Hello,

We supply replacement pumps for 20 to 24 tonne excavators and want our own main pump: a tandem axial piston pump with variable delivery, 1,200 a year. It should be middle-priced. A cheap pump that fails costs our customers more than it saves.

It bolts to the flywheel housing by a 160 mm spigot, 8 mm long, and four 22 mm holes on a 224 mm circle, 30 degrees above and below the horizontal. The engine turns it clockwise, seen from the shaft end, at 1,950 rpm, through a JIS D2001 38 x 17 x 2 spline 58 mm long. Our 10 cm³ pilot pump (SAE A, 39 bar) must ride on the far end. Seen from the shaft, the single SAE 2 1/2 inch suction hose comes from the right and two SAE 3/4 inch, 6000 psi delivery hoses leave on the left. The drain is G3/4, control lines G1/4. With the pilot pump on, we have 770 mm of length, 270 mm of width and 410 mm of height. Dry mass may be 155 kg.

Each circuit needs at least 195 L/min of mineral oil. The relief valves open at 343 bar, and either circuit may work alone at that pressure. The engine can spare 720 N m for both together.

Each pump gets its own hydraulic signal and must give less flow as it rises, making the whole change between 8 and 38 bar, down to 15 L/min or less. The engine controller must also be able to cut the power drawn, on 24 V. Full flow must be adjustable from outside, down by a fifth.

Mechanics must be able to change the shaft seal and the controls without disturbing the pistons.

The maker is a hydraulics machine shop that buys raw castings. There is no money for dies or a dedicated line, and assembly is by hand.

## Design

**What 195 L/min and 343 bar mean at the shaft**

At 1,950 rpm, 195 L/min is 100 cm³ a turn. I add about a tenth for leakage and aim at 112 cm³. One pump alone at relief pressure then takes 112 × 34.3 / 2π = 611 N m, which the engine can give. Both at full stroke would take 1,222 N m, which it cannot, so the pumps must cut their own stroke as pressure rises. One pump working alone bends its shaft hardest.

**Two pumps inside 270 mm of width**

Bent-axis pumps are efficient, but no shaft can pass through them, so two would sit side by side on a gearbox. Even two of my 134 mm cylinder blocks abreast take 268 mm before any casing. Swash-plate pumps let the shaft through and can stand in line.

In line, they could face the same way, each with its own port block. That splits the suction hose and needs two sets of housings. I stand them back to back on one valve block, 128 mm long over its joints, with one suction chamber for both. The same casing and the same swash support then serve at either end, turned half round. A splined coupling in the middle joins two short shafts.

**Nine pistons at 16 degrees**

Nine 24 mm pistons on a 96 mm circle at 16 degrees have a stroke of 96 × tan 16° = 27.5 mm, and 9 × 452 mm² × 27.5 mm = 112 cm³. Seven such pistons would need 20 degrees, which uses up all the swing that the shoe has round the piston's neck.

Each piston pushes with 452 × 34.3 = 15.5 kN. A drilling through piston and shoe feeds oil under the shoe to carry most of that. Bronze shoes run on a hardened plate, and steel pistons in bronze liners.

**Stopping the cylinder block from tipping**

The ports lie at R41, inside the pistons at R48. On a flat valve face this offset makes a couple of about 70 kN × (2/π) × 7 mm = 310 N m. I estimate that only 5 to 7 kN of clamping force remains after the oil film has pushed back. At 6 kN it would have to act 52 mm beyond the film's centre, or 78 mm off the axis. That is outside the sealing land at R50, so the block would tip.

I therefore make the face a sphere of R400. Its film leans outward by 41 in 400 and meets the piston circle about 68 mm up. A short spline from 77 to 105 mm takes the side force and leaves the block free to settle. Nine springs of about 120 N hold the block down when there is no pressure.

**Moving a loaded swash plate**

The plate rocks in an R60 cradle. Delivery oil in a pocket under the loaded rocker carries about half its load, and I estimate 250 N m of friction. The servo piston has ends of 38 and 22 mm. Delivery pressure always acts on the small end: 380 mm² × 34.3 = 13 kN, or 1,056 N m at the 81 mm arm, toward full flow. With pressure on both ends the net force is 26 kN the other way. A spring return would need more than 3 kN over 22 mm of travel to beat that friction alone; oil does it in a 22 mm bore. Check valves let in pilot oil when delivery pressure is low.

Screws with locknuts back a sealed stopper at each end of the servo and set greatest and least flow.

**Two commands on one spool**

The hydraulic signal and the power limit each move a lever. Both levers act on one 4 mm pin standing in 8 mm holes, so whichever asks for less flow wins. A feedback lever from the servo closes the spool again.

The signal works on a 10 mm piston against a 24 N/mm spring. Preload of 72 N and 7.5 mm of travel give 9 to 32 bar, and the linkage's return spring adds about 1.

The power piston has two steps of about 9 mm², one for each delivery pressure, against two nested springs. I estimate that stroke starts to fall at 156 bar in both circuits and reaches 51 cm³ at 343 bar. Springs that come in one after the other would follow constant power more closely. Mine act together, set by one screw, and I accept a hump in the torque. A 24 V pressure-reducing valve feeds the piston's 8.75 mm tip: 60 mm² × 3.9 MPa = 235 N, as much as 127 bar on both steps.

**Shafts between two bearings**

The swash plate pushes the pistons sideways with about 70 kN × tan 16° = 20 kN. Over the 197 mm between the bearings this bends the shaft with nearly 1 kN m, or 164 MPa at the 39 mm spline root. That doesn't yet show enough strength: the torque, the notch of the spline and the fatigue limit of the hardened steel must be worked in before release. Stiffness falls short. The slope at the roller bearing comes to 5 to 7 minutes of arc with one pump alone at 343 bar, where a cylindrical roller bearing likes about 4. A shaft 5 mm thicker would leave only 0.25 mm between the block's bore and its spring pockets, so I keep this one and let the bearing follow it. A spherical roller bearing 21308 is no bigger than the cylindrical one, 40 × 90 × 23 mm, and settles to slopes of half a degree. It carries 20 × 117 / 197 = 12 kN. Rated at about 100 kN, it should last (100 / 12)^(10/3) = 1,170 million turns, or 10,000 hours at full load.

The needle bearing carries the other 8 kN at much the same slope and takes even less. This need is missed. A spherical roller bearing for its 35 mm journal would be 72 mm across and break into the kidney passages, which begin at R34.5. Before release, a bearing that lasts under this load and slope must be worked out together with its journal, its seat and those passages. The model still has the old needle bearing.

**Sand castings and bar stock**

At 1,200 pumps a year, patterns pay and dies do not. The valve block, casings, supports and swash plates are ductile iron, sand cast with draft and machining stock. Regulator housings are grey iron. Control oil runs in straight drillings, plugged where they open outside. Shafts, pistons and spools are turned from bar, hardened and ground. Bronze facing and liners are brazed into each cylinder block in one heat, then ground, lapped and honed.

Bearings, seals, solenoid valves, pilot pump, dowel pins, plugs and all screws but the two for maximum flow are bought.

**Building it by hand**

The coupling, needle bearings, valve plates and maximum-flow screws go into the valve block. Each casing takes its tilting pin, servo piston and stoppers, then the swash plate hooked on the ball, then the support with its shaft. The rotating group slides on through the open inner end. Four M20 bolts then clamp support and casing to the valve block. Covers and pilot pump follow. The regulators are built and tested apart, and drop on last.

**Check against the brief**

- Volume of 1,200 a year: suits patterns and bar work; no dies needed.
- Flow of 195 L/min: 218 L/min swept while the two pressures average under about 156 bar; above that the power limit cuts it. Leakage to be tested.
- 343 bar, either circuit alone: not met with this needle bearing; to be tested with its replacement. Shaft slope is the weak spot, and the shaft's strength is still to be worked out.
- Torque of 720 N m: estimated peak 650 N m at about 250 bar, before losses; to be tested.
- Signal within 8 to 38 bar: about 10 to 33 bar by estimate; to be tested.
- Least flow of 15 L/min: met, 5.9 cm³ or 11.5 L/min swept.
- Power cut on 24 V: provided; to be tested.
- Full flow down by a fifth: met; 6.6 mm of screw travel gives 80 cm³.
- Size: met, 693 × 241 × 364 mm with the pilot pump, in a space of 770 × 270 × 410 mm.
- Mass of 155 kg: met, 140 kg.
- Flange, spline, ports and pilot pump pad: met, as given: spigot 160 × 8 mm, four 22 mm holes on 224 mm, spline 38 × 17 × 2 over 58 mm, SAE 2 1/2 and 3/4, G3/4 and G1/4 ports, SAE A pad.
- Seal and controls: met. Four screws free the seal cover and six each regulator; the tie bolts stay tight.
- Middle price: not costed; castings, machining and bought parts have to be priced before release.

Two more weak spots remain. The power springs reach an estimated 780 MPa at full power cut, so they must be shot-peened, which the model doesn't call for yet, and need a fatigue test. The 19 mm delivery ports, fixed by the machine's hoses, run at 218 L/min / 284 mm² = 12.8 m/s, which costs some pressure. That stays open: I must work out the loss, and ask the buyer about larger hoses if it is too high.

design.py (build123d, millimetres) builds the pieces and their assembly, and ends with product, the parts list, where each made piece names the folder of its shop programs. Its other words: bodies: what moves as one, the first standing still; joins: how the copies of a body hold; joints: a tree, each at 0 in the pose drawn; after: joints that move first; holds_by: the pair that keeps a setting, or hand, or load; order: each copy with the way it comes from, and how far; show: about six seconds of the product at work; stands: false if it is held, hung or bolted down; mounted: what a wall, door or bench holds; part_of: the larger machine; yearly: how many are made in a year; spec: the ratings, loads, sizes and flows of such a product. Part 1 of 3:

FILE: design.py
"""Tandem swash-plate piston pump, 2 x 112 cm3, 343 bar.

Stations (names in _Y) run outward from the middle of the valve block, heights (_Z) up from the shaft.
They are given for the rear pump; the front pump is the same, turned half a turn about the upright.
The shaft turns clockwise, seen from its splined end.
"""
from math import acos, atan2, cos, degrees, pi, radians, sin, sqrt, tan
from typing import NamedTuple

from build123d import *


X, Y, Z = Vector(1, 0, 0), Vector(0, 1, 0), Vector(0, 0, 1)
UP, DOWN = (Align.CENTER, Align.CENTER, Align.MIN), (Align.CENTER, Align.CENTER, Align.MAX)
AXIS_Z, DRAFT, RATED_BAR = 101, 1.2, 343
PLAY, BACKLASH = 0.04, 0.1  # off a shaft's diameter, off each spline tooth
PRESS, LIGHT_PRESS, BRAZE_GAP = 0.04, 0.012, 0.06  # interference of the tilting bush, and of dowels and bearing seats; play of the liners
LEAD_IN, LEAD_SLOPE = 2, tan(radians(30))  # at the mouth of each bore that an O-ring enters
M6, M8, M10, M12, M16, M20 = (6, 1), (8, 1.25), (10, 1.5), (12, 1.75), (16, 2), (20, 2.5)
M8_FINE, M16_FINE, M20_FINE, M24_FINE, G14, G34 = (8, 1), (16, 1.5), (20, 1.5), (24, 1.5), (13.157, 1.337), (26.441, 1.814)
OIL_D, OVERRUN, RING_SEAT = 5, 4, 1.5  # oil drillings, how far they pass each other, and the depth of the seat for a 2 mm O-ring

# Rotating group: 9 pistons x 24 on a 96 circle at 16 degrees sweep 112 cm3
PISTONS, PISTON_D, PISTON_L, PITCH_R, TILT = 9, 24, 84, 48, 16
BALL_R, BALL_TOP, NECK_R = 9.5, 9, 6.3
SHOE_R, SKIRT_R, SKIRT, SHOE_FLANGE, SOLE = 15.5, 11.5, 4.5, 8, 13  # heights from the ball's centre
SET_R, SET_T, SET_HUB_R, SET_HUB, SET_PITCH_R, SET_HOLE, SPHERE_R = 66, 5, 31.5, 12.5, 49, 27.5, 30
PLATE_Y, BLOCK_Y, PIVOT_Y = 55, 65, 164  # valve plate, cylinder block, tilting axis
BLOCK_R, BLOCK_L, BLOCK_FLOOR, HUB_R, HUB_L, LINER_D, FACING_T = 67, 79, 9, 26, 105, 27, 2
BUSH_R, BUSH_FOOT, BUSH_SPLINE, BUSH_TOP = 34.5, -15, 8, 17.5
SPRING_R, SPRING_POCKET = 30.5, 33
KIDNEY_R, KIDNEY_W, KIDNEY_ARC, PORT_ARC = 41, 12, 63, 9
PLATE_R, PLATE_T, PLATE_PIN_R, PLATE_LANDS = 62, BLOCK_Y - PLATE_Y, 56, (32, 50)
FACE_R = 400
STROKE = 2 * PITCH_R * tan(radians(TILT))
PISTON_ANGLES = [90 + k * 360 / PISTONS for k in range(PISTONS)]

# Shafts; stub splines to JIS D2001, sizes 38, 45 and 35: module, teeth, from, to
INPUT_SPLINE, BLOCK_SPLINE, COUPLING_SPLINE = (2, 17, 290, 348), (2.5, 16, 85, 185), (1.25, 26, 0.5, 22)
FLANK, SHIFT = radians(20), 0.8
NEEDLE_D, NEEDLE_OD, NEEDLE_L, NEEDLE_Y, NEEDLE_SHOULDER = 35, 50, 22, 36, 46  # NKS35
JOURNAL_R = (NEEDLE_D - 0.016) / 2  # g6 keeps the needles free when delivery pressure bears on their seat
ROLLER_D, ROLLER_OD, ROLLER_L, ROLLER_Y = 40, 90, 23, 233  # 21308, which follows the slope of the bent shaft
CLIP_Y, CLIP_GROOVE, CLIP_SLOT = ROLLER_Y + ROLLER_L, 37.5, 1.85  # DIN 471
COUPLING_R, COUPLING_L, SEAT_R, SEAT_END_Y = 22.5, 66, (ROLLER_D + LIGHT_PRESS) / 2, 272

# Swash plate and servo
SHOE_PLATE_R, SHOE_PLATE_T, SWASH_R, SWASH_HOLE_R, SWASH_BACK, LUG_H = 66, 6, 70, 32, 35, 4
SWASH_FACE = SOLE + SHOE_PLATE_T
SWASH_HOLE_DROP = 3  # clears the shaft at full tilt
CRADLE_R, ROCKER_ARC, ROCKER_X = 60, 46, (33, 61)
POCKET, POCKET_Z, POCKET_Y = (20, 32, 7), 12, PIVOT_Y + CRADLE_R + 1  # delivery oil under the loaded rocker carries half of its load
CRADLE_LINE_X, CRADLE_LINE_Z, CRADLE_FEED_Y, CRADLE_FEED_Z = 50, -88, 241, 0  # the oil's way there
CRADLE_LINES = (-CRADLE_LINE_X, CRADLE_LINE_X)  # casing and support suit either pump; the valve block feeds the delivery side only
GUIDES = (-65.5, 65.5)  # dowels beside the rockers keep the swash plate in the middle of its cradle
ARM_R, ARM_H, ARM_BACK, TILT_BUSH_D, TILT_BALL_R, TILT_NECK_R, TILT_BALL_Z = 19, (77, 90), 40, 26, 10.5, 8, 81
SERVO_Z, SERVO_LARGE, SERVO_SMALL, SERVO_MOUTH, SMALL_MOUTH, SERVO_TRAVEL = 114, 38, 22, 40, 24, 22
SERVO_Y = PIVOT_Y - TILT_BALL_Z * tan(radians(TILT))
SERVO_ENDS = (-63, 57)  # from the tilting pin
STOPPER_L, BACKUP_Z, BACKUP_T = 12, 3, 1.4
FLOW_SCREW_L, FLOW_THREAD_L, FLOW_FLATS = 55, 48, 13
TILT_PIN_W, TILT_PIN_T, TILT_PIN_H, TILT_PIN_CORNER, FEEDBACK_Z = 40, 22, 34, 4, 122

# Housings
JOINT_Y, CASING_Y, FLANGE_Y, SPIGOT_Y = 64, 234, 270, 278
HALF_W, DECK_Z, DECK_X, DECK_Y, CROWN_R = 88, 150, (-56, 74), 228, 139
TIE_X, TIE_Z, TIE_BOSS, TIE_SEAT_Y = 67, 80, 19, 246
TIES = [(i * TIE_X, k * TIE_Z) for i in (1, -1) for k in (1, -1)]
INNER_MOUTH, OUTER_MOUTH, CRADLE_Y, DOWEL_Z = 146, 160, 214, 91
SPIGOT_D, MOUNT_R, MOUNT_ANGLE, MOUNT_HOLE, EAR = 160, 112, 30, 22, (121, 70)  # to the flywheel housing
COVER_Y, COVER_R, COVER_T, COVER_SCREW_R, SEAL_Y = 265, 64, 7, 56, 262
PAD_Y, SAE_A_SPIGOT, SAE_A_HOLES, SAE_A_SHAFT, SAE_A_KEY = 279, 82.55, 106.4, 15.88, 3.97  # SAE A pad
WALL_Y, SADDLE_Z, NUT_PAD_Y, EYE_X, DRAIN = 40, 94, 36, 64, (106, -10)
FILLER = (DECK_X[1] - 3, 163, 120)
DELIVERY_Y, DELIVERY_D, DELIVERY_BOLTS = 31, 19, (23.8, 50.8)  # SAE 3/4, 6000 psi
SUCTION_D, SUCTION_BOLTS, PASSAGE_W, PASSAGE_Y = 60, (88.9, 50.8), 13, 20  # SAE 2 1/2
PASSAGE_FILLET = 4  # round the floor of the kidney passages
DRAIN_CHAMBER, SUCTION_CHAMBER, CHAMBER_Z = (-74, 22, 17), (36, 74, 64), (-42, 49)  # cored: from, to, width
LINE_Z, SUPPLY_X, PILOT_X, CROSS_Z, SEAT_Z = 82, 44, -31, 58, 79.5  # control oil lines
ASSIST_Y, ASSIST_Z, GAUGE_Y, RIB_Z, RIB_R = -13, 71, 26, 91, 7
CHECKS = [(SUPPLY_X, ASSIST_Y), (-SUPPLY_X, ASSIST_Y), (SUPPLY_X, -GAUGE_Y), (-SUPPLY_X, GAUGE_Y)]
ASSIST_AT, ASSIST_SIZE = (HALF_W, -22, 75), (76, 36, 20)  # clear of the suction flange, which is 109 wide
ASSIST_SCREWS = [(-26, -10), (28, -10), (28, 8)]

# Regulator
REG_Y, REG_X, REG_TOP, LEDGE_Z, LEDGE_X = (88, 224), (-28, 51), 217, 188, (-56, 61)
REG_SCREWS = [(65, 97), (65, 145), (65, 216), (-46, 97), (-46, 170), (-46, 205)]
SPOOL_X, SPOOL_Z, SPOOL_D, SPOOL_PIN_Y, SPOOL_HEAD_Y = 24, 194, 8, 152, 70
SLEEVE_D, SLEEVE_Y, SLEEVE_PORT = 18, (86.7, 134), 3
TANK_Y, CONTROL_Y, OTHER_Y, SUPPLY_Y, PILOT_Y = 93, 103, 112, 126, 143  # oil ports
FLOW_X, POWER_X, ROD_Z, ROD_D, ROD_TRAVEL, STEM_D, POWER_STEPS = 6, 42, 166, 10, 7.5, 7, (8.75, 9.4)
PILOT_HEAD_D, PILOT_HEAD_Y, ADJUSTMENT, SPOOL_LAP = 13, 92, 4, 0.05
SELECTOR_DROP, FULCRUM_Z, LEVER_W, LEVER_T, CLEVIS_W = 10, 202, 12, 5, 5.5
LEAN = degrees(atan2(SPOOL_PIN_Y - SERVO_Y, SPOOL_Z - FEEDBACK_Z))
SELECTOR_Y = SPOOL_PIN_Y - SELECTOR_DROP * sin(radians(LEAN))
SELECTOR_D, SELECTOR_HOLE = 4, 8
FULCRUM_Y = SELECTOR_Y + (SELECTOR_HOLE - SELECTOR_D) / 2 - PLAY
WINDOW_Y, WINDOW, WINDOW_TOP, ROOF_T = 153, (23, 33), 209.5, 5
SPRING_BORE, SPRING_Y, WASHER_T, DISC_Y, DISC_T = 24, 173, 3, 215, 8
END_COVER_T, END_SCREWS = 8, [(-18, 161), (-18, 192), (22, 184), (42, 192)]
HEAD_Y, HEAD_X, HEAD_Z, HEAD_TOP = 46, (-27, 54), (153, 213), 260
HEAD_SCREWS = [(-19, 161), (-19, 191), (45, 181), (44, 205)]
SOLENOID_X, SOLENOID_Z, COIL_D, COIL_L, NOSE_L = 12, 237, 36, 72, 31
CAVITY, NOSE_RING = [(16, 17, 26), (14, 26, 35)], 2.5  # steps for the valve's nose: bore, from, to; how far into each its O-ring lies
FEED, OUTLET, VENT = (-13, 64), (SOLENOID_X, 56), (30, 73)  # plugged drillings round the solenoid valve
FEED_Z, VENT_Z, SPOOL_RING, ROD_RINGS = 203, 206, (21, 198), [(FLOW_X, 167), (38, 167)]
SIGNAL_PORT, POWER_SHIFT = (HEAD_X[1] + 4, OUTLET[1], 164), (35, 173)  # the flow signal's port; x and z of the power shift's drillings

SPRINGS = {  # wire, outside diameter, active coils, free length, fitted length
    "Cylinder spring": (1.6, 8, 17, 46, PIVOT_Y + BUSH_FOOT - BLOCK_Y - BLOCK_L + SPRING_POCKET),
    "Return spring": (1, 11, 6, 26, SLEEVE_Y[0] - SPOOL_HEAD_Y),
    "Pilot spring": (3, 22, 5, 42, DISC_Y - SPRING_Y - WASHER_T),
    "Outer power spring": (3.6, 22, 4, 41.5, DISC_Y - SPRING_Y - WASHER_T),
    "Inner power spring": (2.3, 13.5, 7, 41.5, DISC_Y - SPRING_Y - WASHER_T),
}


class Bore(NamedTuple):
    """A round hole from its mouth. kind: drill, flat (square floor), fit (H7), tap, lead (a cone), oil (gun-drilled) or deep (gun-drilled, H7)."""
    at: Vector
    along: Vector
    d: float
    depth: float
    kind: str = "drill"
    pitch: float = 0


def hole(at, along, d, depth, kind="drill"):
    return [Bore(Vector(at), along, d, depth, kind)]


def tapped(at, along, thread, depth, drilled=None):
    d, pitch = thread
    return hole(at, along, round(d - pitch, 1) if d < 14 else int(2 * (d - pitch)) / 2, drilled or depth + 3 * pitch) + [Bore(Vector(at), along, d, depth, "tap", pitch)]


def dowelled(at, along, d, depth):
    return hole(at, along, d - LIGHT_PRESS, depth, "fit")


def sealed(at, along, d, depth, lead=LEAD_IN):
    """A bore that an O-ring is pushed into."""
    return hole(at, along, d, depth, "fit") + hole(at, along, d, lead, "lead")


def plugged(at, along, depth, d=OIL_D, overrun=OVERRUN):
    """An oil drilling that a taper plug shuts."""
    return tapped(at, along, M8_FINE, 9, 11) + hole(at, along, d, depth + overrun, "oil")


def ringed(at, along, depth):
    """An oil drilling that crosses a joint inside an O-ring."""
    return hole(at, along, 10, RING_SEAT, "flat") + hole(at, along, OIL_D, depth + OVERRUN, "oil")


def port(at, along, depth, thread_depth=15):
    """A G1/4 port with its spot face, and the drilling behind it."""
    return hole(at, along, 21, 0, "flat") + tapped(at, along, G14, thread_depth, thread_depth + 2.5) + hole(at, along, OIL_D, depth + OVERRUN, "oil")


def every(groups):
    return [item for group in groups for item in group]


def polar(r, angle):
    return r * cos(radians(angle)), r * sin(radians(angle))


def corners(w, h):
    return [(i * w / 2, k * h / 2) for i in (1, -1) for k in (1, -1)]


def leg(hypotenuse, side):
    return sqrt(hypotenuse**2 - side**2)


def axial(y, x=0, z=0, way=1):
    """The place of a round piece at station y: its z along the shaft, its y up."""
    return Plane((x, y, z), x_dir=-way * X, z_dir=way * Y).location


def mouth(bore):
    return Plane(bore.at, z_dir=-bore.along).location


def drill(bores):
    add([Solid.make_cone(b.d / 2 + b.depth * LEAD_SLOPE, b.d / 2 - LEAD_SLOPE, b.depth + 1, Plane(b.at, z_dir=b.along)) if b.kind == "lead"
         else Solid.make_cylinder(b.d / 2, b.depth + 3, Plane(b.at - 3 * b.along, z_dir=b.along)) for b in bores], mode=Mode.SUBTRACT)


def outline(points):
    """A face through points; a third number is the radius of the arc to that point, clockwise if positive."""
    with BuildSketch(mode=Mode.PRIVATE) as sketch:
        with BuildLine():
            for a, b in zip(points, [*points[1:], points[0]]):
                RadiusArc(a[:2], b[:2], b[2]) if len(b) == 3 else Line(a[:2], b)
        make_face()
    face = sketch.face()
    return face if face.normal_at().Z > 0 else -face


def turned(points):
    revolve(Plane.XZ * outline(points), Axis.Z)


def drafted(sketch, height):
    """Raises a sketch with the draft of a sand casting."""
    foot = sketch.face().outer_wire()
    top = Pos(0, 0, height) * foot.offset_2d(-height * tan(radians(DRAFT)), Kind.INTERSECTION)
    add(Solid.make_loft([foot, top], ruled=True))


def tube(bore, outside, length):
    with BuildPart() as part:
        Cylinder(outside / 2, length, align=UP)
        Hole(bore / 2)
    return part.part


def port_arc(start, end):
    return Edge.make_three_point_arc(*[polar(KIDNEY_R, a) for a in (start, (start + end) / 2, end)])


def kidney(start, end, width=KIDNEY_W):
    r = width / 2
    ends = [Wire([Edge.make_three_point_arc(*[polar(KIDNEY_R + s * r, c) for c in (a, (a + b) / 2, b)]),
                  Edge.make_tangent_arc(polar(KIDNEY_R + s * r, b), polar(s, b + 90), polar(KIDNEY_R - s * r, b))])
            for s, a, b in ((1, start, end), (-1, end, start))]
    return Face(Wire(every(end.edges() for end in ends)))


def pitch_r(spline):
    return spline[0] * spline[1] / 2


def tip_r(spline):
    return pitch_r(spline) + 0.9 * spline[0]


def root_r(spline):
    return pitch_r(spline) - 0.2 * spline[0]


def hub_mouth(spline, z, way=1):
    """The chamfer that leads a shaft into a splined hub, from inside to the face at z."""
    return [(pitch_r(spline) - 0.3, z - 1.3 * way), (pitch_r(spline) + 1, z)]


def teeth(spline, hub=False):
    """The section of an involute spline, or the hole that slides on it."""
    m, count = spline[:2]
    base = pitch_r(spline) * cos(FLANK)
    thickness = pi / 2 + 2 * SHIFT * tan(FLANK) + (1 if hub else -1) * BACKLASH / m
    low, high = (pitch_r(spline), tip_r(spline) + m / 4) if hub else (root_r(spline), tip_r(spline))

    def half(r):
        roll = acos(min(base / r, 1))
        return degrees(thickness / count + tan(FLANK) - FLANK - tan(roll) + roll)

    edges, flank, step = [], (low, (low + high) / 2, high), 360 / count
    for a in ((k + 0.5) * step for k in range(count)):
        for arc in ([(r, a - half(r)) for r in flank], [(high, a + i * half(high)) for i in (-1, 0, 1)],
                    [(r, a + half(r)) for r in flank[::-1]], [(low, a + half(low)), (low, a + step / 2), (low, a + step - half(low))]):
            edges.append(Edge.make_three_point_arc(*[polar(*p) for p in arc]))
    return Face(Wire(edges))


# ---- Housings

NEEDLE_SEATS = every(hole((0, s * PLATE_Y, 0), -s * Y, NEEDLE_OD - LIGHT_PRESS, PLATE_Y - NEEDLE_Y, "fit") for s in (1, -1))
VALVE_BLOCK_HOLES = every([
    hole((0, PLATE_Y, 0), -Y, NEEDLE_SHOULDER, 2 * PLATE_Y, "flat"),
    *[tapped((x, s * JOINT_Y, z), -s * Y, M20, 32, 37) for x, z in TIES for s in (1, -1)],
    *[tapped((0, s * JOINT_Y, SERVO_Z), -s * Y, M20, JOINT_Y - NUT_PAD_Y + 9) for s in (1, -1)],
    *[dowelled((0, s * PLATE_Y, -PLATE_PIN_R), -s * Y, 8, 12) + dowelled((0, s * JOINT_Y, -DOWEL_Z), -s * Y, 8, 10) for s in (1, -1)],
    *[hole((-HALF_W, s * DELIVERY_Y, 0), X, DELIVERY_D, HALF_W - KIDNEY_R) for s in (1, -1)],
    *[tapped((-HALF_W, s * DELIVERY_Y + y, z), X, M10, 18) for y, z in corners(*DELIVERY_BOLTS) for s in (1, -1)],
    hole((HALF_W, 0, 0), -X, SUCTION_D, HALF_W - SUCTION_CHAMBER[1] + 1, "flat"),
    *[tapped((HALF_W, y, z), -X, M12, 19) for y, z in corners(*SUCTION_BOLTS)],
    # delivery oil to the cradles
    *[plugged((-CRADLE_LINE_X, s * DELIVERY_Y, 1 - AXIS_Z), Z, AXIS_Z - DELIVERY_D / 2) for s in (1, -1)],
    *[hole((-CRADLE_LINE_X, s * JOINT_Y, CRADLE_LINE_Z), -s * Y, OIL_D, JOINT_Y - DELIVERY_Y + 2, "oil") for s in (1, -1)],
    # each supply line feeds its own regulator, and the power piston of the other one
    *[hole((s * SUPPLY_X, JOINT_Y, LINE_Z), -Y, OIL_D, 2 * JOINT_Y + OVERRUN, "oil") for s in (1, -1)],
    # four ball checks let delivery oil or pilot oil, whichever is higher, into the supply lines
    *[hole((x, y, SADDLE_Z), -Z, 7, SADDLE_Z - SEAT_Z, "flat") + tapped((x, y, SADDLE_Z), -Z, M8_FINE, 9)[1:] for x, y in CHECKS],
    *[hole((x, y, SADDLE_Z), -Z, 4, SADDLE_Z - z, "oil") for (x, y), z in zip(CHECKS, (ASSIST_Z, ASSIST_Z, CROSS_Z, 0))],
    plugged((PILOT_X, -GAUGE_Y, SADDLE_Z), -Z, SADDLE_Z - leg(KIDNEY_R, PILOT_X)),
    *[port((-HALF_W, s * GAUGE_Y, CROSS_Z), X, HALF_W - s * SUPPLY_X)[1:] for s in (1, -1)],
    # pilot oil from the assist block to both solenoid valves
    hole((HALF_W, ASSIST_Y, ASSIST_Z), -X, OIL_D, HALF_W + SUPPLY_X + OVERRUN, "oil"),
    *[plugged((s * PILOT_X, ASSIST_Y, SADDLE_Z), -Z, SADDLE_Z - ASSIST_Z) for s in (1, -1)],
    *[hole((s * PILOT_X, s * JOINT_Y, LINE_Z), -s * Y, OIL_D, JOINT_Y - s * ASSIST_Y + OVERRUN, "oil") for s in (1, -1)],
    *[tapped(Vector(ASSIST_AT) + (0, y, z), -X, M6, 12) for y, z in ASSIST_SCREWS],
    *[hole((s * x, ASSIST_Y, SADDLE_Z + 2), -Z, 14, 2, "flat") for x in (SUPPLY_X, PILOT_X) for s in (1, -1)],
    *[hole((s * EYE_X, 4, SADDLE_Z - 1), -Z, 26, 0, "flat") + tapped((s * EYE_X, 4, SADDLE_Z - 1), -Z, M10, 20) for s in (1, -1)],
])
PASSAGES = [kidney(a - KIDNEY_ARC, a + KIDNEY_ARC, PASSAGE_W) for a in (0, 180)]
RING_H, RECESS_R = 5, BLOCK_R + 2  # the spigot that centres each casing


def tower(stock):
    """The corners of the servo tower, from right to left."""
    return [(DECK_X[1], DECK_Z + stock), (0, DECK_Z + 1.6 * stock), (DECK_X[0], DECK_Z + stock)]


def valve_block_casting(stock=0):
    side, shoulder = HALF_W, TIE_Z + TIE_BOSS
    with BuildPart() as casting:
        with BuildSketch(Plane.XZ) as section:
            add(outline([(0, -AXIS_Z), (side, -shoulder), (side, shoulder - 1), (DECK_X[1], shoulder), *tower(stock),
                         (DECK_X[0], shoulder), (-side, shoulder - 1), (-side, -shoulder)]))
            fillet(section.vertices().group_by(Axis.Y)[1], TIE_BOSS)
            fillet(section.vertices().filter_by_position(Axis.Y, shoulder - 1.1, shoulder - 0.9), 10)
            fillet(section.vertices().filter_by_position(Axis.Y, shoulder - 0.01, shoulder + 0.01), 4)
        mirror(mirror(extrude(amount=-JOINT_Y - RING_H - 3 * stock), Plane.YZ, mode=Mode.PRIVATE), Plane.XZ)
        with BuildSketch(Plane.YZ.offset(-side)):  # the saddle between the two walls, and the arch below
            with Locations((0, SADDLE_Z - 1)):
                RectangleRounded(2 * WALL_Y + 4, 100, 6, align=(Align.CENTER, Align.MIN))
            with Locations((0, -52)):
                RectangleRounded(WALL_Y, 100, 12, align=(Align.CENTER, Align.MAX))
        mirror(extrude(amount=side, taper=DRAFT, mode=Mode.SUBTRACT), Plane.YZ, mode=Mode.SUBTRACT)
        with Locations(*[axial(s * (NUT_PAD_Y - stock), 0, SERVO_Z, s) for s in (1, -1)]):  # seats of the locknuts
            Cylinder(18, 10, align=UP)
        for way, length in ((X, HALF_W - 2), (-X, SUPPLY_X)):  # the rib over the pilot line
            with Locations(Plane((0, ASSIST_Y, RIB_Z), z_dir=way)):
                Cone(RIB_R, RIB_R - length * tan(radians(DRAFT)), length, align=UP)
    return casting.part


def chamber(start, end, width):
    with BuildPart() as core:
        with Locations((start, 0, CHAMBER_Z[0])):
            Box(end - start, width, CHAMBER_Z[1] - CHAMBER_Z[0], align=(Align.MIN, Align.CENTER, Align.MIN))
        fillet(core.edges(), 5)
    return core.part


def passage(face):
    with BuildPart() as room:
        extrude(face, amount=PLATE_Y, dir=Z)
        fillet(room.edges().group_by(Axis.Z)[0], PASSAGE_FILLET)
    return room.part


def make_valve_block():
    with BuildPart() as block:
        add(valve_block_casting())
        add([chamber(*DRAIN_CHAMBER), chamber(*SUCTION_CHAMBER)], mode=Mode.SUBTRACT)
        for s in (1, -1):
            with BuildSketch(axial(s * JOINT_Y, way=s)):
                Circle(2 * DECK_Z)
                Circle((INNER_MOUTH - PLAY) / 2, mode=Mode.SUBTRACT)
            extrude(amount=RING_H, mode=Mode.SUBTRACT)
            with Locations(axial(s * PLATE_Y, way=s)):
                Cylinder(RECESS_R, 20, align=UP, mode=Mode.SUBTRACT)
            add([axial(s * PASSAGE_Y, way=s) * passage(face) for face in PASSAGES], mode=Mode.SUBTRACT)
        drill(NEEDLE_SEATS + VALVE_BLOCK_HOLES)
    return block.part


DECK_PORTS = [(-SUPPLY_X, SUPPLY_Y), (SUPPLY_X, OTHER_Y), (PILOT_X, PILOT_Y)]
CASING_HOLES = every([
    hole((0, JOINT_Y, 0), Y, INNER_MOUTH, 18, "fit") + hole((0, JOINT_Y, 0), Y, INNER_MOUTH + 8, 2.3, "flat"),
    sealed((0, CASING_Y, 0), -Y, OUTER_MOUTH, 26),
    sealed((0, JOINT_Y, SERVO_Z), Y, SERVO_MOUTH, CONTROL_Y + 4 - JOINT_Y),
    hole((0, JOINT_Y, SERVO_Z), Y, SERVO_LARGE, 92, "fit") + hole((0, CASING_Y - 58, SERVO_Z), Y, SERVO_SMALL, 60, "fit"),
    sealed((0, CASING_Y, SERVO_Z), -Y, SMALL_MOUTH, STOPPER_L + 9),
    *[hole((x, y, z), way, 22, (CASING_Y - JOINT_Y) / 2 + 1) for x, z in TIES for y, way in ((JOINT_Y, Y), (CASING_Y, -Y))],
    hole((0, JOINT_Y, -DOWEL_Z), Y, 8.2, 8) + dowelled((0, CASING_Y, DOWEL_Z), -Y, 8, 10),
    *[ringed((x, JOINT_Y, LINE_Z), Y, y - JOINT_Y) + ringed((x, y, DECK_Z), -Z, DECK_Z - LINE_Z) for x, y in DECK_PORTS],
    *[ringed((x, JOINT_Y, CRADLE_LINE_Z), Y, CASING_Y - JOINT_Y) + hole((x, CASING_Y, CRADLE_LINE_Z), -Y, 10, RING_SEAT, "flat") for x in CRADLE_LINES],
    # from the spool to the servo's large end
    ringed((SPOOL_X, CONTROL_Y, DECK_Z), -Z, DECK_Z - SERVO_Z - 12) + plugged((DECK_X[1], CONTROL_Y, SERVO_Z + 12), -X, DECK_X[1] - 12),
    # from the supply to the servo's small end
    plugged((-SUPPLY_X, CASING_Y, SERVO_Z), -Y, CASING_Y - SUPPLY_Y) + plugged((DECK_X[0], 210, SERVO_Z), X, -DECK_X[0] - 8),
    hole((SPOOL_X, WINDOW_Y, DECK_Z), -Z, 34, 20, "flat") + hole((SPOOL_X, WINDOW_Y, DECK_Z), -Z, 42, RING_SEAT, "flat"),
    *[tapped((x, y, DECK_Z), -Z, M8, 14, 17) for x, y in REG_SCREWS],
    hole((-HALF_W - 2, *DRAIN), X, 42, 0, "flat") + tapped((-HALF_W - 2, *DRAIN), X, G34, 20, 34),  # G3/4, to empty the case
    hole(FILLER, -X, 34, 0, "flat") + tapped(FILLER, -X, G34, 20, 42),  # G3/4, to fill the case; the drain line then replaces the plug
])


def casing_casting(stock=0):
    with BuildPart() as casting:
        with BuildSketch(Plane.XZ.offset(3 * stock - JOINT_Y)) as section:
            low = -TIE_Z - TIE_BOSS
            add(outline([(0, -AXIS_Z), (TIE_X, low), (TIE_X, TIE_Z), (DECK_X[1], TIE_Z), *tower(stock), (DECK_X[0], 1 - low), (-TIE_X, -low), (-TIE_X, low)]))
            with Locations(*TIES):
                Circle(TIE_BOSS)
            waist = [(TIE_X + TIE_BOSS - 1, TIE_Z - 6), (77, 52), (HALF_W - 2, 20)]  # leaves room for the mounting bolts
            half = [*waist, (waist[2][0], -waist[2][1], HALF_W), *[(x, -z) for x, z in waist[1::-1]]]
            add(outline([*half, *[(-x, -z, *r) for x, z, *r in half]]))
            fillet([v for v in section.vertices() if abs(abs(v.Y) - waist[1][1]) < 0.01], 16)
            fillet([v for v in section.vertices() if TIE_Z < v.Y < SERVO_Z and round(v.X, 2) in DECK_X], 5)
        extrude(amount=JOINT_Y - CASING_Y - 6 * stock)
        with BuildSketch(Plane.XY.offset(SERVO_Z)):  # the deck stops short of the flange
            Polygon((0, DECK_Y + 2), (HALF_W, DECK_Y), (HALF_W, FLANGE_Y), (-HALF_W, FLANGE_Y), (-HALF_W, DECK_Y), align=None)
        extrude(amount=DECK_Z, mode=Mode.SUBTRACT)
        with BuildPart():  # the arched end wall
            with BuildSketch(Plane.XY.offset(TIE_Z)):
                end, side = CASING_Y + 3 * stock, TIE_X + TIE_BOSS - 1
                Polygon((0, CASING_Y - 18), (side, CASING_Y - 14), (side, end), (-side, end), (-side, CASING_Y - 14), align=None)
            extrude(amount=CROWN_R)
            Cylinder(CROWN_R - 1, 2 * FLANGE_Y, rotation=(90, 0, 0), mode=Mode.INTERSECT)
        with Locations(Plane((14 - HALF_W, *DRAIN), z_dir=-X)):
            Cone(21, 19, 16 + stock, align=UP)
        with BuildSketch(Plane.YZ.offset(HALF_W - 10)):  # pad for the rating plate
            with Locations((DRAIN[0], 0)):
                RectangleRounded(44, 80, 5)
        extrude(amount=14, taper=5)
    return casting.part


def casing_room():
    """The cored room for the rotating group, the swash arm and the tilting pin."""
    with BuildPart() as room:
        with BuildSketch(axial(JOINT_Y + 16, 0, -4)):
            SlotCenterToCenter(16, 150, rotation=90)
        extrude(amount=CASING_Y - JOINT_Y - 40)
        fillet(room.edges().filter_by(Plane.XZ), 5)
        with BuildSketch(Plane.YZ.offset(-23)) as pocket:
            add(outline([(104, 55), (212, 55), (212, 78), (196, 97), (178, 97), (178, 135), (127, 135), (127, 90), (118, 86)]))
            fillet(pocket.vertices(), 4)
        extrude(amount=56)
    return room.part


def make_casing():
    with BuildPart() as casing:
        add(casing_casting())
        add(casing_room(), mode=Mode.SUBTRACT)
        drill(CASING_HOLES)
    return casing.part


COVER_SCREWS = [polar(COVER_SCREW_R, 45 + 90 * k) for k in range(4)]
NUT_SEAT_Y = FLANGE_Y - 14
SUPPORT_HOLES = every([
    *[hole((x, y, FLANGE_Y), -Z, 22, 38) + hole((x, y, FLANGE_Y), -Z, 32, FLANGE_Y - TIE_SEAT_Y, "flat") for x, y in TIES],
    *[hole((x, y, FLANGE_Y), -Z, MOUNT_HOLE, 38) for x, y in corners(*polar(2 * MOUNT_R, MOUNT_ANGLE))],
    hole((0, SERVO_Z, FLANGE_Y), -Z, 38, FLANGE_Y - NUT_SEAT_Y, "flat") + tapped((0, SERVO_Z, NUT_SEAT_Y), -Z, M16, 27, 27),
    *[tapped((x, y, COVER_Y), -Z, M6, 12) for x, y in COVER_SCREWS],
    hole((0, DOWEL_Z, CASING_Y), Z, 8.2, 8), *[dowelled((x, 0, CRADLE_Y), Z, 8, 20) for x in GUIDES],
    *[hole((x, CRADLE_LINE_Z, CASING_Y), Z, OIL_D, CRADLE_FEED_Y - CASING_Y) + plugged((x, -AXIS_Z, CRADLE_FEED_Y), Y, AXIS_Z + CRADLE_FEED_Z, 4, 2.5)
      + hole((x, CRADLE_FEED_Z, CRADLE_Y), Z, 4, CRADLE_FEED_Y - CRADLE_Y) for x in CRADLE_LINES],
])
CRADLE_POCKETS = [Pos(s * sum(ROCKER_X) / 2, POCKET_Z, CRADLE_Y) * RectangleRounded(*POCKET).face() for s in (1, -1)]
SUPPORT_GROOVE = (OUTER_MOUTH / 2 - 2.3, CASING_Y - 7, CASING_Y - 3)  # radius, from, to
SUPPORT_BORE = [(COVER_R + 1, SPIGOT_Y), (COVER_R + 1, COVER_Y), (ROLLER_OD / 2 + LEAD_IN * LEAD_SLOPE, COVER_Y), (ROLLER_OD / 2, COVER_Y - LEAD_IN),
                (ROLLER_OD / 2, ROLLER_Y), (39, ROLLER_Y), (39, ROLLER_Y - 2), (30, ROLLER_Y - 2), (30, CRADLE_Y)]


def groove(r, start, end):
    with Locations((0, 0, start)):
        add(tube(2 * r, 2 * r + 20, end - start), mode=Mode.SUBTRACT)


def flange_outline():
    with BuildSketch(mode=Mode.PRIVATE) as flange:
        half = [(82, -AXIS_Z), (EAR[0], -EAR[1]), (EAR[0] - 5, -36), (100, 0), (EAR[0] - 5, 36), EAR, (80, leg(CROWN_R, 80))]
        other = [(-x, y) for x, y in half[::-1]]
        add(outline([*half, (*other[0], -CROWN_R), *other[1:]]))
        fillet(flange.vertices(), 8)
    return flange.sketch


def make_swash_support():
    with BuildPart() as support:
        extrude(Pos(0, 0, CASING_Y) * flange_outline(), amount=FLANGE_Y - CASING_Y, taper=DRAFT)
        with Locations((0, 0, CRADLE_Y)):
            Cylinder((OUTER_MOUTH - PLAY) / 2, CASING_Y - CRADLE_Y, align=UP)
        with Locations((0, 0, FLANGE_Y)):
            Cylinder((SPIGOT_D - PLAY) / 2, SPIGOT_Y - FLANGE_Y, align=UP)
        ends = support.edges().group_by(Axis.Z)
        chamfer(ends[0] + ends[-1], 1.5)
        revolve(Plane.XZ * outline([(0, SPIGOT_Y), *SUPPORT_BORE, (0, CRADLE_Y)]), Axis.Z, mode=Mode.SUBTRACT)
        groove(*SUPPORT_GROOVE)
        with Locations((0, 0, PIVOT_Y)):  # the cradle
            Cylinder(CRADLE_R, 2 * OUTER_MOUTH, rotation=(0, 90, 0), mode=Mode.SUBTRACT)
        extrude(CRADLE_POCKETS, amount=POCKET_Y - CRADLE_Y, dir=Z, mode=Mode.SUBTRACT)
        drill(SUPPORT_HOLES)
    return support.part


COVER_GROOVE = (ROLLER_OD / 2 - RING_SEAT, CLIP_Y + 3, CLIP_Y + 6)
COVER_SPIGOT = [(ROLLER_OD / 2 - 1, CLIP_Y), ((ROLLER_OD - PLAY) / 2, CLIP_Y + 1.5), ((ROLLER_OD - PLAY) / 2, COVER_Y), (COVER_R, COVER_Y)]
SEAL_COVER_BORE = [(39, CLIP_Y), (39, CLIP_Y + 2), (32, CLIP_Y + 2), (31, CLIP_Y + 4), (31, SEAL_Y + 7), (22, SEAL_Y + 7), (22, COVER_Y + COVER_T)]
SEAL_COVER_HOLES = every(hole((x, y, COVER_Y + COVER_T), -Z, 6.6, COVER_T + 1) for x, y in COVER_SCREWS)
ADAPTER_BORE = [(SAE_A_SPIGOT / 2 + 2.75, PAD_Y), (SAE_A_SPIGOT / 2 + 2.75, PAD_Y - RING_SEAT), (SAE_A_SPIGOT / 2, PAD_Y - RING_SEAT),
                (SAE_A_SPIGOT / 2, PAD_Y - 7), (39, PAD_Y - 7), (39, CLIP_Y)]
ADAPTER_HOLES = every([*[hole((x, y, PAD_Y), -Z, 6.6, 15) + hole((x, y, PAD_Y), -Z, 11, PAD_Y - COVER_Y - COVER_T, "flat") for x, y in COVER_SCREWS],
                       *[tapped((s * SAE_A_HOLES / 2, 0, PAD_Y), -Z, M10, 17.5, 17.5) for s in (1, -1)]])


def make_seal_cover():
    with BuildPart() as cover:
        turned([*COVER_SPIGOT, (COVER_R, COVER_Y + COVER_T), *SEAL_COVER_BORE[::-1]])
        groove(*COVER_GROOVE)
        drill(SEAL_COVER_HOLES)
    return cover.part


def make_pump_adapter():
    with BuildPart() as adapter:
        turned([*COVER_SPIGOT, (COVER_R, PAD_Y), *ADAPTER_BORE])
        groove(*COVER_GROOVE)
        drill(ADAPTER_HOLES)
    return adapter.part


ASSIST_PORT = (ASSIST_Y - ASSIST_AT[1], ASSIST_Z - ASSIST_AT[2])
ASSIST_HOLES = every([tapped((*ASSIST_PORT, ASSIST_SIZE[2]), -Z, G14, 12.5, 15),  # G1/4, for the machine's hose from the gear pump
                      hole((*ASSIST_PORT, 0), Z, 10, RING_SEAT, "flat") + hole((*ASSIST_PORT, 0), Z, OIL_D, 6),
                      *[hole((x, y, ASSIST_SIZE[2]), -Z, 6.6, 21) + hole((x, y, ASSIST_SIZE[2]), -Z, 10.5, 9, "flat") for x, y in ASSIST_SCREWS]])


def assist_outline():
    return RectangleRounded(*ASSIST_SIZE[:2], 6, mode=Mode.PRIVATE).face()


def make_assist_block():
    face = assist_outline()
    with BuildPart() as block:
        extrude(face, amount=ASSIST_SIZE[2])
        drill(ASSIST_HOLES)
    return block.part


# ---- Rotating group

def neck_r(spline):
    return root_r(spline) - 0.1


def spline_blank(spline, stock=0):
    (start, end), low, high = spline[2:], neck_r(spline), tip_r(spline) + stock
    return [(low, start), (high, start + high - low), (high, end - high + low), (low, end)]


# Beside each spline the shaft has the root's size, so that the hob runs out
SHAFT = [*spline_blank(COUPLING_SPLINE), (neck_r(COUPLING_SPLINE), NEEDLE_Y - 4), (JOURNAL_R, NEEDLE_Y - 1), (JOURNAL_R, BLOCK_Y - 3),
         (neck_r(BLOCK_SPLINE), BLOCK_Y + 4), *spline_blank(BLOCK_SPLINE), (neck_r(BLOCK_SPLINE), 208),
         (24, ROLLER_Y - 13), (24, ROLLER_Y), (SEAT_R, ROLLER_Y), (SEAT_R, SEAT_END_Y - 2), (SEAT_R - 1, SEAT_END_Y)]
DRIVE_SHAFT = [*SHAFT, (neck_r(INPUT_SPLINE), SEAT_END_Y + 5), *spline_blank(INPUT_SPLINE)]
SHAFT_GROOVE = (CLIP_GROOVE / 2, CLIP_Y, CLIP_Y + CLIP_SLOT)
SOCKET_D, SOCKET_L, KEYWAY_W, KEYWAY_R, KEYWAY_L = 16, 30, 4.1, 10, 24  # takes the SAE A shaft
CHIP_ROOM = (KEYWAY_R + 0.5, SEAT_END_Y - SOCKET_L + 1, SEAT_END_Y - KEYWAY_L)  # the keyway runs out into it: radius, from, to


def splined_shaft(profile, splines):
    turned([(0, profile[0][1]), *profile, (0, profile[-1][1])])
    groove(*SHAFT_GROOVE)
    for spline in splines:
        gaps = Face(Wire.make_circle(tip_r(spline) + 1), [teeth(spline).outer_wire()])
        extrude(Pos(0, 0, spline[2]) * gaps, amount=spline[3] - spline[2], dir=Z, mode=Mode.SUBTRACT)


def make_drive_shaft():
    with BuildPart() as shaft:
        splined_shaft(DRIVE_SHAFT, [COUPLING_SPLINE, BLOCK_SPLINE, INPUT_SPLINE])
    return shaft.part


def make_driven_shaft():
    with BuildPart() as shaft:
        splined_shaft(SHAFT, [COUPLING_SPLINE, BLOCK_SPLINE])
        with Locations((0, 0, SEAT_END_Y)):
            Hole(SOCKET_D / 2, SOCKET_L)
            Box(KEYWAY_R, KEYWAY_W, KEYWAY_L, align=(Align.MIN, Align.CENTER, Align.MAX), mode=Mode.SUBTRACT)
        with Locations((0, 0, CHIP_ROOM[1])):
            Cylinder(CHIP_ROOM[0], CHIP_ROOM[2] - CHIP_ROOM[1], align=UP, mode=Mode.SUBTRACT)
    return shaft.part


def make_coupling():
    with BuildPart() as coupling:
        turned([*hub_mouth(COUPLING_SPLINE, COUPLING_L), (COUPLING_R, COUPLING_L), (COUPLING_R, 0), *hub_mouth(COUPLING_SPLINE, 0, -1)[::-1]])
        chamfer(coupling.edges().filter_by(GeomType.CIRCLE).group_by(SortBy.RADIUS)[-1], 1)
        extrude(teeth(COUPLING_SPLINE, hub=True), amount=COUPLING_L, dir=Z, mode=Mode.SUBTRACT)
    return coupling.part


BLOCK_OUTSIDE = [(HUB_R - 2, HUB_L), (HUB_R, HUB_L - 6), (HUB_R, BLOCK_L), (BLOCK_R - 1, BLOCK_L), (BLOCK_R, BLOCK_L - 1), (BLOCK_R, 7), (PLATE_R, FACING_T)]
BLOCK_RELIEF_R, BLOCK_SPLINE_Z = 23.5, BLOCK_L - 2  # a short spline near the tilting axis lets the block settle on its sphere
BLOCK_HOLES = every(hole((*polar(PITCH_R, a), BLOCK_L), -Z, LINER_D, BLOCK_L - BLOCK_FLOOR, "fit")
                    + hole((*polar(SPRING_R, a + 180 / PISTONS), BLOCK_L), -Z, 8.5, SPRING_POCKET, "flat") for a in PISTON_ANGLES)
BLOCK_PORTS = [kidney(a - PORT_ARC, a + PORT_ARC) for a in PISTON_ANGLES]


def make_cylinder_block():
    with BuildPart() as block:
        lead = hub_mouth(BLOCK_SPLINE, HUB_L)
        turned([*lead, *BLOCK_OUTSIDE, (BLOCK_RELIEF_R, FACING_T), (BLOCK_RELIEF_R, BLOCK_SPLINE_Z), (lead[0][0], BLOCK_SPLINE_Z)])
        extrude(teeth(BLOCK_SPLINE, hub=True), amount=HUB_L, dir=Z, mode=Mode.SUBTRACT)
        drill(BLOCK_HOLES)
        extrude(BLOCK_PORTS, amount=BLOCK_FLOOR, dir=Z, mode=Mode.SUBTRACT)
    return block.part


def face_z(r):
    """The height of the valve face at this radius, above its inner edge."""
    return leg(FACE_R, r) - leg(FACE_R, PLATE_LANDS[0])


DISH_R = PLATE_LANDS[1] + 2
DISH = [(DISH_R, face_z(DISH_R)), (BLOCK_RELIEF_R, face_z(BLOCK_RELIEF_R), -FACE_R)]


def make_block_facing():
    with BuildPart() as facing:
        turned([*DISH, (BLOCK_RELIEF_R, FACING_T), (PLATE_R, FACING_T), (PLATE_R, face_z(DISH_R))])
        extrude(BLOCK_PORTS, amount=BLOCK_FLOOR, dir=Z, both=True, mode=Mode.SUBTRACT)
    return facing.part


def make_liner():
    return tube(PISTON_D, LINER_D - BRAZE_GAP, BLOCK_L - BLOCK_FLOOR)


PISTON_END, PISTON_R = BALL_TOP - PISTON_L, (PISTON_D - PLAY) / 2
PISTON = [(leg(BALL_R, BALL_TOP), BALL_TOP), (BALL_R, 0, BALL_R), (NECK_R, -leg(BALL_R, NECK_R), BALL_R), (NECK_R, -11),
          (PISTON_R, -15), (PISTON_R, PISTON_END + 0.5), (PISTON_R - 0.5, PISTON_END)]
PISTON_HOLES = hole((0, 0, PISTON_END), Z, 10, 56, "flat") + hole((0, 0, BALL_TOP), -Z, 4, 29)  # oil to the shoe


def make_piston():
    with BuildPart() as piston:
        turned([(0, BALL_TOP), *PISTON, (0, PISTON_END)])
        drill(PISTON_HOLES)
    return piston.part


SOCKET_R = BALL_R + 0.03
SHOE_BACK = [(SKIRT_R, 0), (SKIRT_R, SHOE_FLANGE), (SHOE_R, SHOE_FLANGE), (SHOE_R, SOLE)]
# One slot feeds the sole's inner ring and one vents the outer; oil within the land between them carries 92% of the thrust
SHOE_GROOVES, SHOE_SLOTS = [(0, 5), (9, 10.5), (13, 14.5)], [(4, 9.7), (13.8, 16.5)]  # radii
SHOE_GROOVE_W, SHOE_GROOVE_DEPTH, SHOE_HOLE = 1.5, 0.5, 4


def shoe(skirt):
    turned([(0, SOCKET_R), (SOCKET_R, 0, SOCKET_R), *skirt, *SHOE_BACK, (0, SOLE)])
    for inner, outer in SHOE_GROOVES:
        ring = [(inner, SOLE), (outer, SOLE), (outer, SOLE - SHOE_GROOVE_DEPTH), (inner, SOLE - SHOE_GROOVE_DEPTH)]
        revolve(Plane.XZ * outline(ring), Axis.Z, mode=Mode.SUBTRACT)
    for inner, outer in SHOE_SLOTS:
        with Locations(((inner + outer) / 2, 0, SOLE)):
            Box(outer - inner, SHOE_GROOVE_W, SHOE_GROOVE_DEPTH, align=DOWN, mode=Mode.SUBTRACT)
    Hole(SHOE_HOLE / 2)


def make_shoe():
    with BuildPart() as part:  # the skirt is swaged round the ball
        lip = leg(SOCKET_R, SKIRT)
        shoe([(lip, -SKIRT, SOCKET_R), (lip + 2, -SKIRT)])
    return part.part


SET_BACK = SHOE_FLANGE - SET_T
SET_OUTSIDE = [(SET_HUB_R, SET_HUB), (SET_HUB_R, SHOE_FLANGE), (SET_R, SHOE_FLANGE), (SET_R, SET_BACK)]
SET_SEAT = [(SPHERE_R + 0.6, SET_BACK), (leg(SPHERE_R, 7), 7), (leg(SPHERE_R, SET_HUB), SET_HUB, -SPHERE_R)]
SET_HOLES = every(hole((*polar(SET_PITCH_R, a), SHOE_FLANGE), -Z, SET_HOLE, SET_T + 0.5, "flat") for a in PISTON_ANGLES)


def make_set_plate():
    with BuildPart() as plate:
        turned([*SET_OUTSIDE, *SET_SEAT])
        drill(SET_HOLES)
    return plate.part


DOME_R = SPHERE_R - PLAY / 2
BUSH_OUTSIDE = [(leg(DOME_R, BUSH_TOP), BUSH_TOP), (DOME_R, 0, DOME_R), (DOME_R, BUSH_FOOT + 4), (BUSH_R, BUSH_FOOT + 4), (BUSH_R, BUSH_FOOT)]
BUSH_BORE = [(HUB_R + 0.25, BUSH_FOOT), (HUB_R + 0.25, BUSH_SPLINE)]


def make_spherical_bush():
    with BuildPart() as bush:
        lead = hub_mouth(BLOCK_SPLINE, BUSH_TOP)
        turned([*lead, *BUSH_OUTSIDE, *BUSH_BORE, (lead[0][0], BUSH_SPLINE)])
        extrude(teeth(BLOCK_SPLINE, hub=True), amount=BUSH_TOP, dir=Z, mode=Mode.SUBTRACT)
    return bush.part


PLATE_HOLE_R, PLATE_RIM, PLATE_RELIEF, PLATE_SPIGOT = 22, 6.5, 1, 3.5
NOTCH_W, NOTCH_Z, BRIDGE_Z, PIN_SLOT_DEPTH = 2.5, 8.2, 7, 4.5
BACK_RELIEF, BACK_VENT = 0.5, 10  # narrow lands behind the ports keep oil from lifting the plate
PORT_DELAY = 10  # degrees by which each port opens late, behind its notch
PIN_SLOT = Pos(0, -PLATE_R) * SlotCenterToCenter(2 * (PLATE_R - PLATE_PIN_R), 8.2, rotation=90).face()
PLATE_FACE = [(PLATE_LANDS[0], PLATE_T), (PLATE_LANDS[1], PLATE_T + face_z(PLATE_LANDS[1]), FACE_R), (PLATE_LANDS[1] + 1, PLATE_RIM)]


def plate_ports(hand):
    """The slots and round ports that go through, the delivery kidney over its sunk bridges, and the notches that ease the change of pressure."""
    def span(start, end):
        return sorted(90 - hand * (90 - a) for a in (start, end))

    opens = KIDNEY_ARC - PORT_DELAY
    slots = [span(-KIDNEY_ARC, opens), span(180 - KIDNEY_ARC, 182)]
    rounds = every(hole((*polar(KIDNEY_R, 90 + hand * (90 + opens - 26 * k)), PLATE_T), -Z, KIDNEY_W - 0.5, PLATE_T + 0.5, "flat") for k in range(2))
    return slots, rounds, span(180 - KIDNEY_ARC, 180 + opens), [span(a + opens + 5, a + opens + 18) for a in (0, 180)]


def make_valve_plate(hand):
    slots, rounds, delivery, notches = plate_ports(hand)
    inner, outer = PLATE_LANDS
    low = PLATE_T - PLATE_RELIEF
    with BuildPart() as plate:
        turned([*PLATE_FACE, (PLATE_R, PLATE_RIM), (PLATE_R, BACK_RELIEF), (outer, BACK_RELIEF), (outer, 0), (inner, 0), (inner, BACK_RELIEF),
                (NEEDLE_OD / 2 + 0.1, BACK_RELIEF), (NEEDLE_OD / 2 + 0.1, PLATE_SPIGOT), (PLATE_HOLE_R, PLATE_SPIGOT), (PLATE_HOLE_R, low), (inner, low)])
        extrude([kidney(*slot) for slot in slots], amount=PLATE_T, dir=Z, mode=Mode.SUBTRACT)
        extrude(Pos(0, 0, BRIDGE_Z) * kidney(*delivery), amount=PLATE_T, dir=Z, mode=Mode.SUBTRACT)
        extrude([Pos(0, 0, NOTCH_Z) * kidney(*notch, NOTCH_W) for notch in notches], amount=PLATE_T, dir=Z, mode=Mode.SUBTRACT)
        extrude(PIN_SLOT, amount=PIN_SLOT_DEPTH, dir=Z, mode=Mode.SUBTRACT)
        Box(BACK_VENT, 2 * PLATE_R, BACK_RELIEF, align=UP, mode=Mode.SUBTRACT)
        drill(rounds)
    return plate.part


# ---- Tilting group

SHOE_PLATE_EDGE = 0.4


def make_shoe_plate():
    with BuildPart() as plate:
        add(tube(2 * SWASH_HOLE_R, 2 * SHOE_PLATE_R - 0.2, SHOE_PLATE_T))
        chamfer(plate.edges().filter_by(GeomType.CIRCLE), SHOE_PLATE_EDGE)
    return plate.part


SWASH_HOLES = hole((0, ARM_H[1], 0), -Y, TILT_BUSH_D, ARM_H[1] - ARM_H[0] + 1, "fit")
SWASH_RIM = SWASH_FACE + 9  # the parting
BACK_RIB = [(10, SWASH_RIM), (52, SWASH_RIM), (36, 47, -59), (11, 47)]  # stays inside the rockers' radius

def swash_casting(stock=0):
    with BuildPart() as casting:
        turned([(0, SWASH_FACE - 3), (SHOE_PLATE_R - 1, SWASH_FACE - 3), (SHOE_PLATE_R - 0.5, SWASH_FACE), (SWASH_R - 0.3, SWASH_FACE),
                (SWASH_R, SWASH_RIM), (50, SWASH_BACK), (0, SWASH_BACK)])
        lug = [(SHOE_PLATE_R - 3, SWASH_FACE + 1), (SWASH_R - 0.5, SWASH_FACE + 1), (SWASH_R - 1, SWASH_FACE - LUG_H), (SHOE_PLATE_R - 2, SWASH_FACE - LUG_H)]
        for k in range(4):  # lugs centre the shoe plate
            revolve(Rot(0, 0, 27 + 90 * k) * (Plane.XZ * outline(lug)), Axis.Z, 36)
        u, h = polar(CRADLE_R - PLAY / 2, ROCKER_ARC)
        rocker = outline([(-h - 1, SWASH_RIM), (h + 1, SWASH_RIM), (h, u + stock), (-h, u + stock, PLAY / 2 - CRADLE_R)])
        with BuildPart():
            extrude(Plane.YZ * rocker, amount=SWASH_R, both=True)
            with BuildSketch(Plane.XY.offset(SWASH_RIM)):
                with GridLocations(sum(ROCKER_X), 0, 2, 1):
                    Rectangle(ROCKER_X[1] - ROCKER_X[0], 2 * SWASH_R)
            extrude(amount=CRADLE_R, taper=DRAFT, mode=Mode.INTERSECT)
            with Locations((0, 0, SWASH_RIM)):
                Cone(SWASH_R - 0.5, SWASH_R - 3, 40, align=UP, mode=Mode.INTERSECT)
        with BuildPart():  # a rib above the shaft keeps the rockers square to the cradle
            extrude(Plane.YZ * outline(BACK_RIB), amount=ROCKER_X[0] + 1, both=True)
            with Locations((0, -SWASH_HOLE_DROP, SWASH_BACK)):
                Cone(SWASH_HOLE_R + 1, SWASH_HOLE_R + 2, 20, align=UP, mode=Mode.SUBTRACT)
        with BuildPart():  # the arm
            side = [(60, SWASH_FACE), (ARM_H[0] - 0.5, SWASH_FACE), (ARM_H[0] + 1, -ARM_R), (ARM_H[1] + 2, -ARM_R),
                    (ARM_H[1] + 3, SWASH_RIM), (ARM_H[0], ARM_BACK), (55, ARM_BACK), (40, SWASH_BACK - 1)]
            with BuildSketch(Plane.YZ) as web:
                add(outline(side))
                fillet(web.vertices().sort_by_distance((*side[1], 0))[0], 5)
            extrude(amount=SWASH_R, both=True)
            tongue = [(ARM_R, 0), (ARM_R + 1, SWASH_RIM), (ARM_R, SWASH_BACK), (-ARM_R, SWASH_BACK), (-ARM_R - 1, SWASH_RIM), (-ARM_R, 0)]
            extrude(Plane.XZ * outline([(ARM_R, 0, -ARM_R), *tongue[1:], (0, -ARM_R, -ARM_R)]), amount=-2 * SWASH_R, mode=Mode.INTERSECT)
    return casting.part


def make_swash_plate():
    with BuildPart() as swash:
        add(swash_casting())
        split(bisect_by=Plane.XZ.offset(-ARM_H[1]))
        Cylinder(SHOE_PLATE_R, SWASH_FACE, align=UP, mode=Mode.SUBTRACT)
        with Locations((0, -SWASH_HOLE_DROP)):
            Hole(SWASH_HOLE_R)
        drill(SWASH_HOLES)
    return swash.part


def make_tilting_bush():
    return tube(2 * TILT_BALL_R, TILT_BUSH_D + PRESS, ARM_H[1] - ARM_H[0])


TILT_BALL, TILT_R = TILT_BALL_Z - SERVO_Z, TILT_BALL_R - PLAY / 2
TILT_PIN = [(leg(TILT_R, 7), TILT_BALL - 7), (TILT_R, TILT_BALL, -TILT_R), (TILT_NECK_R, TILT_BALL + leg(TILT_R, TILT_NECK_R), -TILT_R),
            (TILT_NECK_R, TILT_BALL + 9), (10.5, -TILT_PIN_H / 2, 12)]
TILT_PIN_HOLES = tapped((0, -TILT_PIN_T / 2, 0), Y, M24_FINE, TILT_PIN_T + 3) + dowelled((TILT_PIN_W / 2, 0, FEEDBACK_Z - SERVO_Z), -X, 6, 7)


def make_tilting_pin():
    with BuildPart() as pin:
        Box(TILT_PIN_W, TILT_PIN_T, TILT_PIN_H)
        chamfer(pin.edges().filter_by(Axis.Y), TILT_PIN_CORNER)
        turned([(0, TILT_PIN[0][1]), *TILT_PIN, (0, TILT_PIN[-1][1])])
        drill(TILT_PIN_HOLES)
    return pin.part


LARGE_R, SMALL_R = (SERVO_LARGE - PLAY) / 2, (SERVO_SMALL - PLAY) / 2
SERVO = [(6, SERVO_ENDS[1]), (6, SERVO_ENDS[1] - 11), (SMALL_R, SERVO_ENDS[1] - 12), (SMALL_R, TILT_PIN_T / 2 + 1), (12, TILT_PIN_T / 2),
         (12, -TILT_PIN_T / 2), (LARGE_R, -TILT_PIN_T / 2), (LARGE_R, SERVO_ENDS[0] + 1), (LARGE_R - 1, SERVO_ENDS[0])]
SERVO_GROOVES = [(10.8, -TILT_PIN_T / 2, 4 - TILT_PIN_T / 2), *[(LARGE_R - 0.5, z, z + 1.5) for z in (-44, -36, -28, -20)]]  # thread relief, balancing grooves
DRIVER_SLOT = (6, 4)


def make_servo_piston():
    with BuildPart() as piston:
        turned([(0, SERVO_ENDS[1]), *SERVO, (0, SERVO_ENDS[0])])
        for sizes in SERVO_GROOVES:
            groove(*sizes)
        with Locations((0, 0, SERVO_ENDS[0])):
            Box(SERVO_LARGE, *DRIVER_SLOT, align=UP, mode=Mode.SUBTRACT)
    return piston.part


def stopper_profile(bore, length):
    r = (bore - 2 * PLAY) / 2
    return [(r - 1, length), (r, length - 1.5), (r, 0.5), (r - 0.5, 0)], (bore / 2 - RING_SEAT, min(length / 2 - 1.5, BACKUP_Z), length / 2 + 1.5)


def make_stopper(bore, length=STOPPER_L):
    """A plug with an O-ring that slides in its bore and bears on an adjusting screw."""
    profile, ring_groove = stopper_profile(bore, length)
    with BuildPart() as stopper:
        turned([(0, length), *profile, (0, 0)])
        groove(*ring_groove)
    return stopper.part


FLOW_SCREW = [(8.4, 0), (M20[0] / 2, 1.6), (M20[0] / 2, FLOW_THREAD_L), (8, FLOW_THREAD_L), (8, FLOW_SCREW_L)]
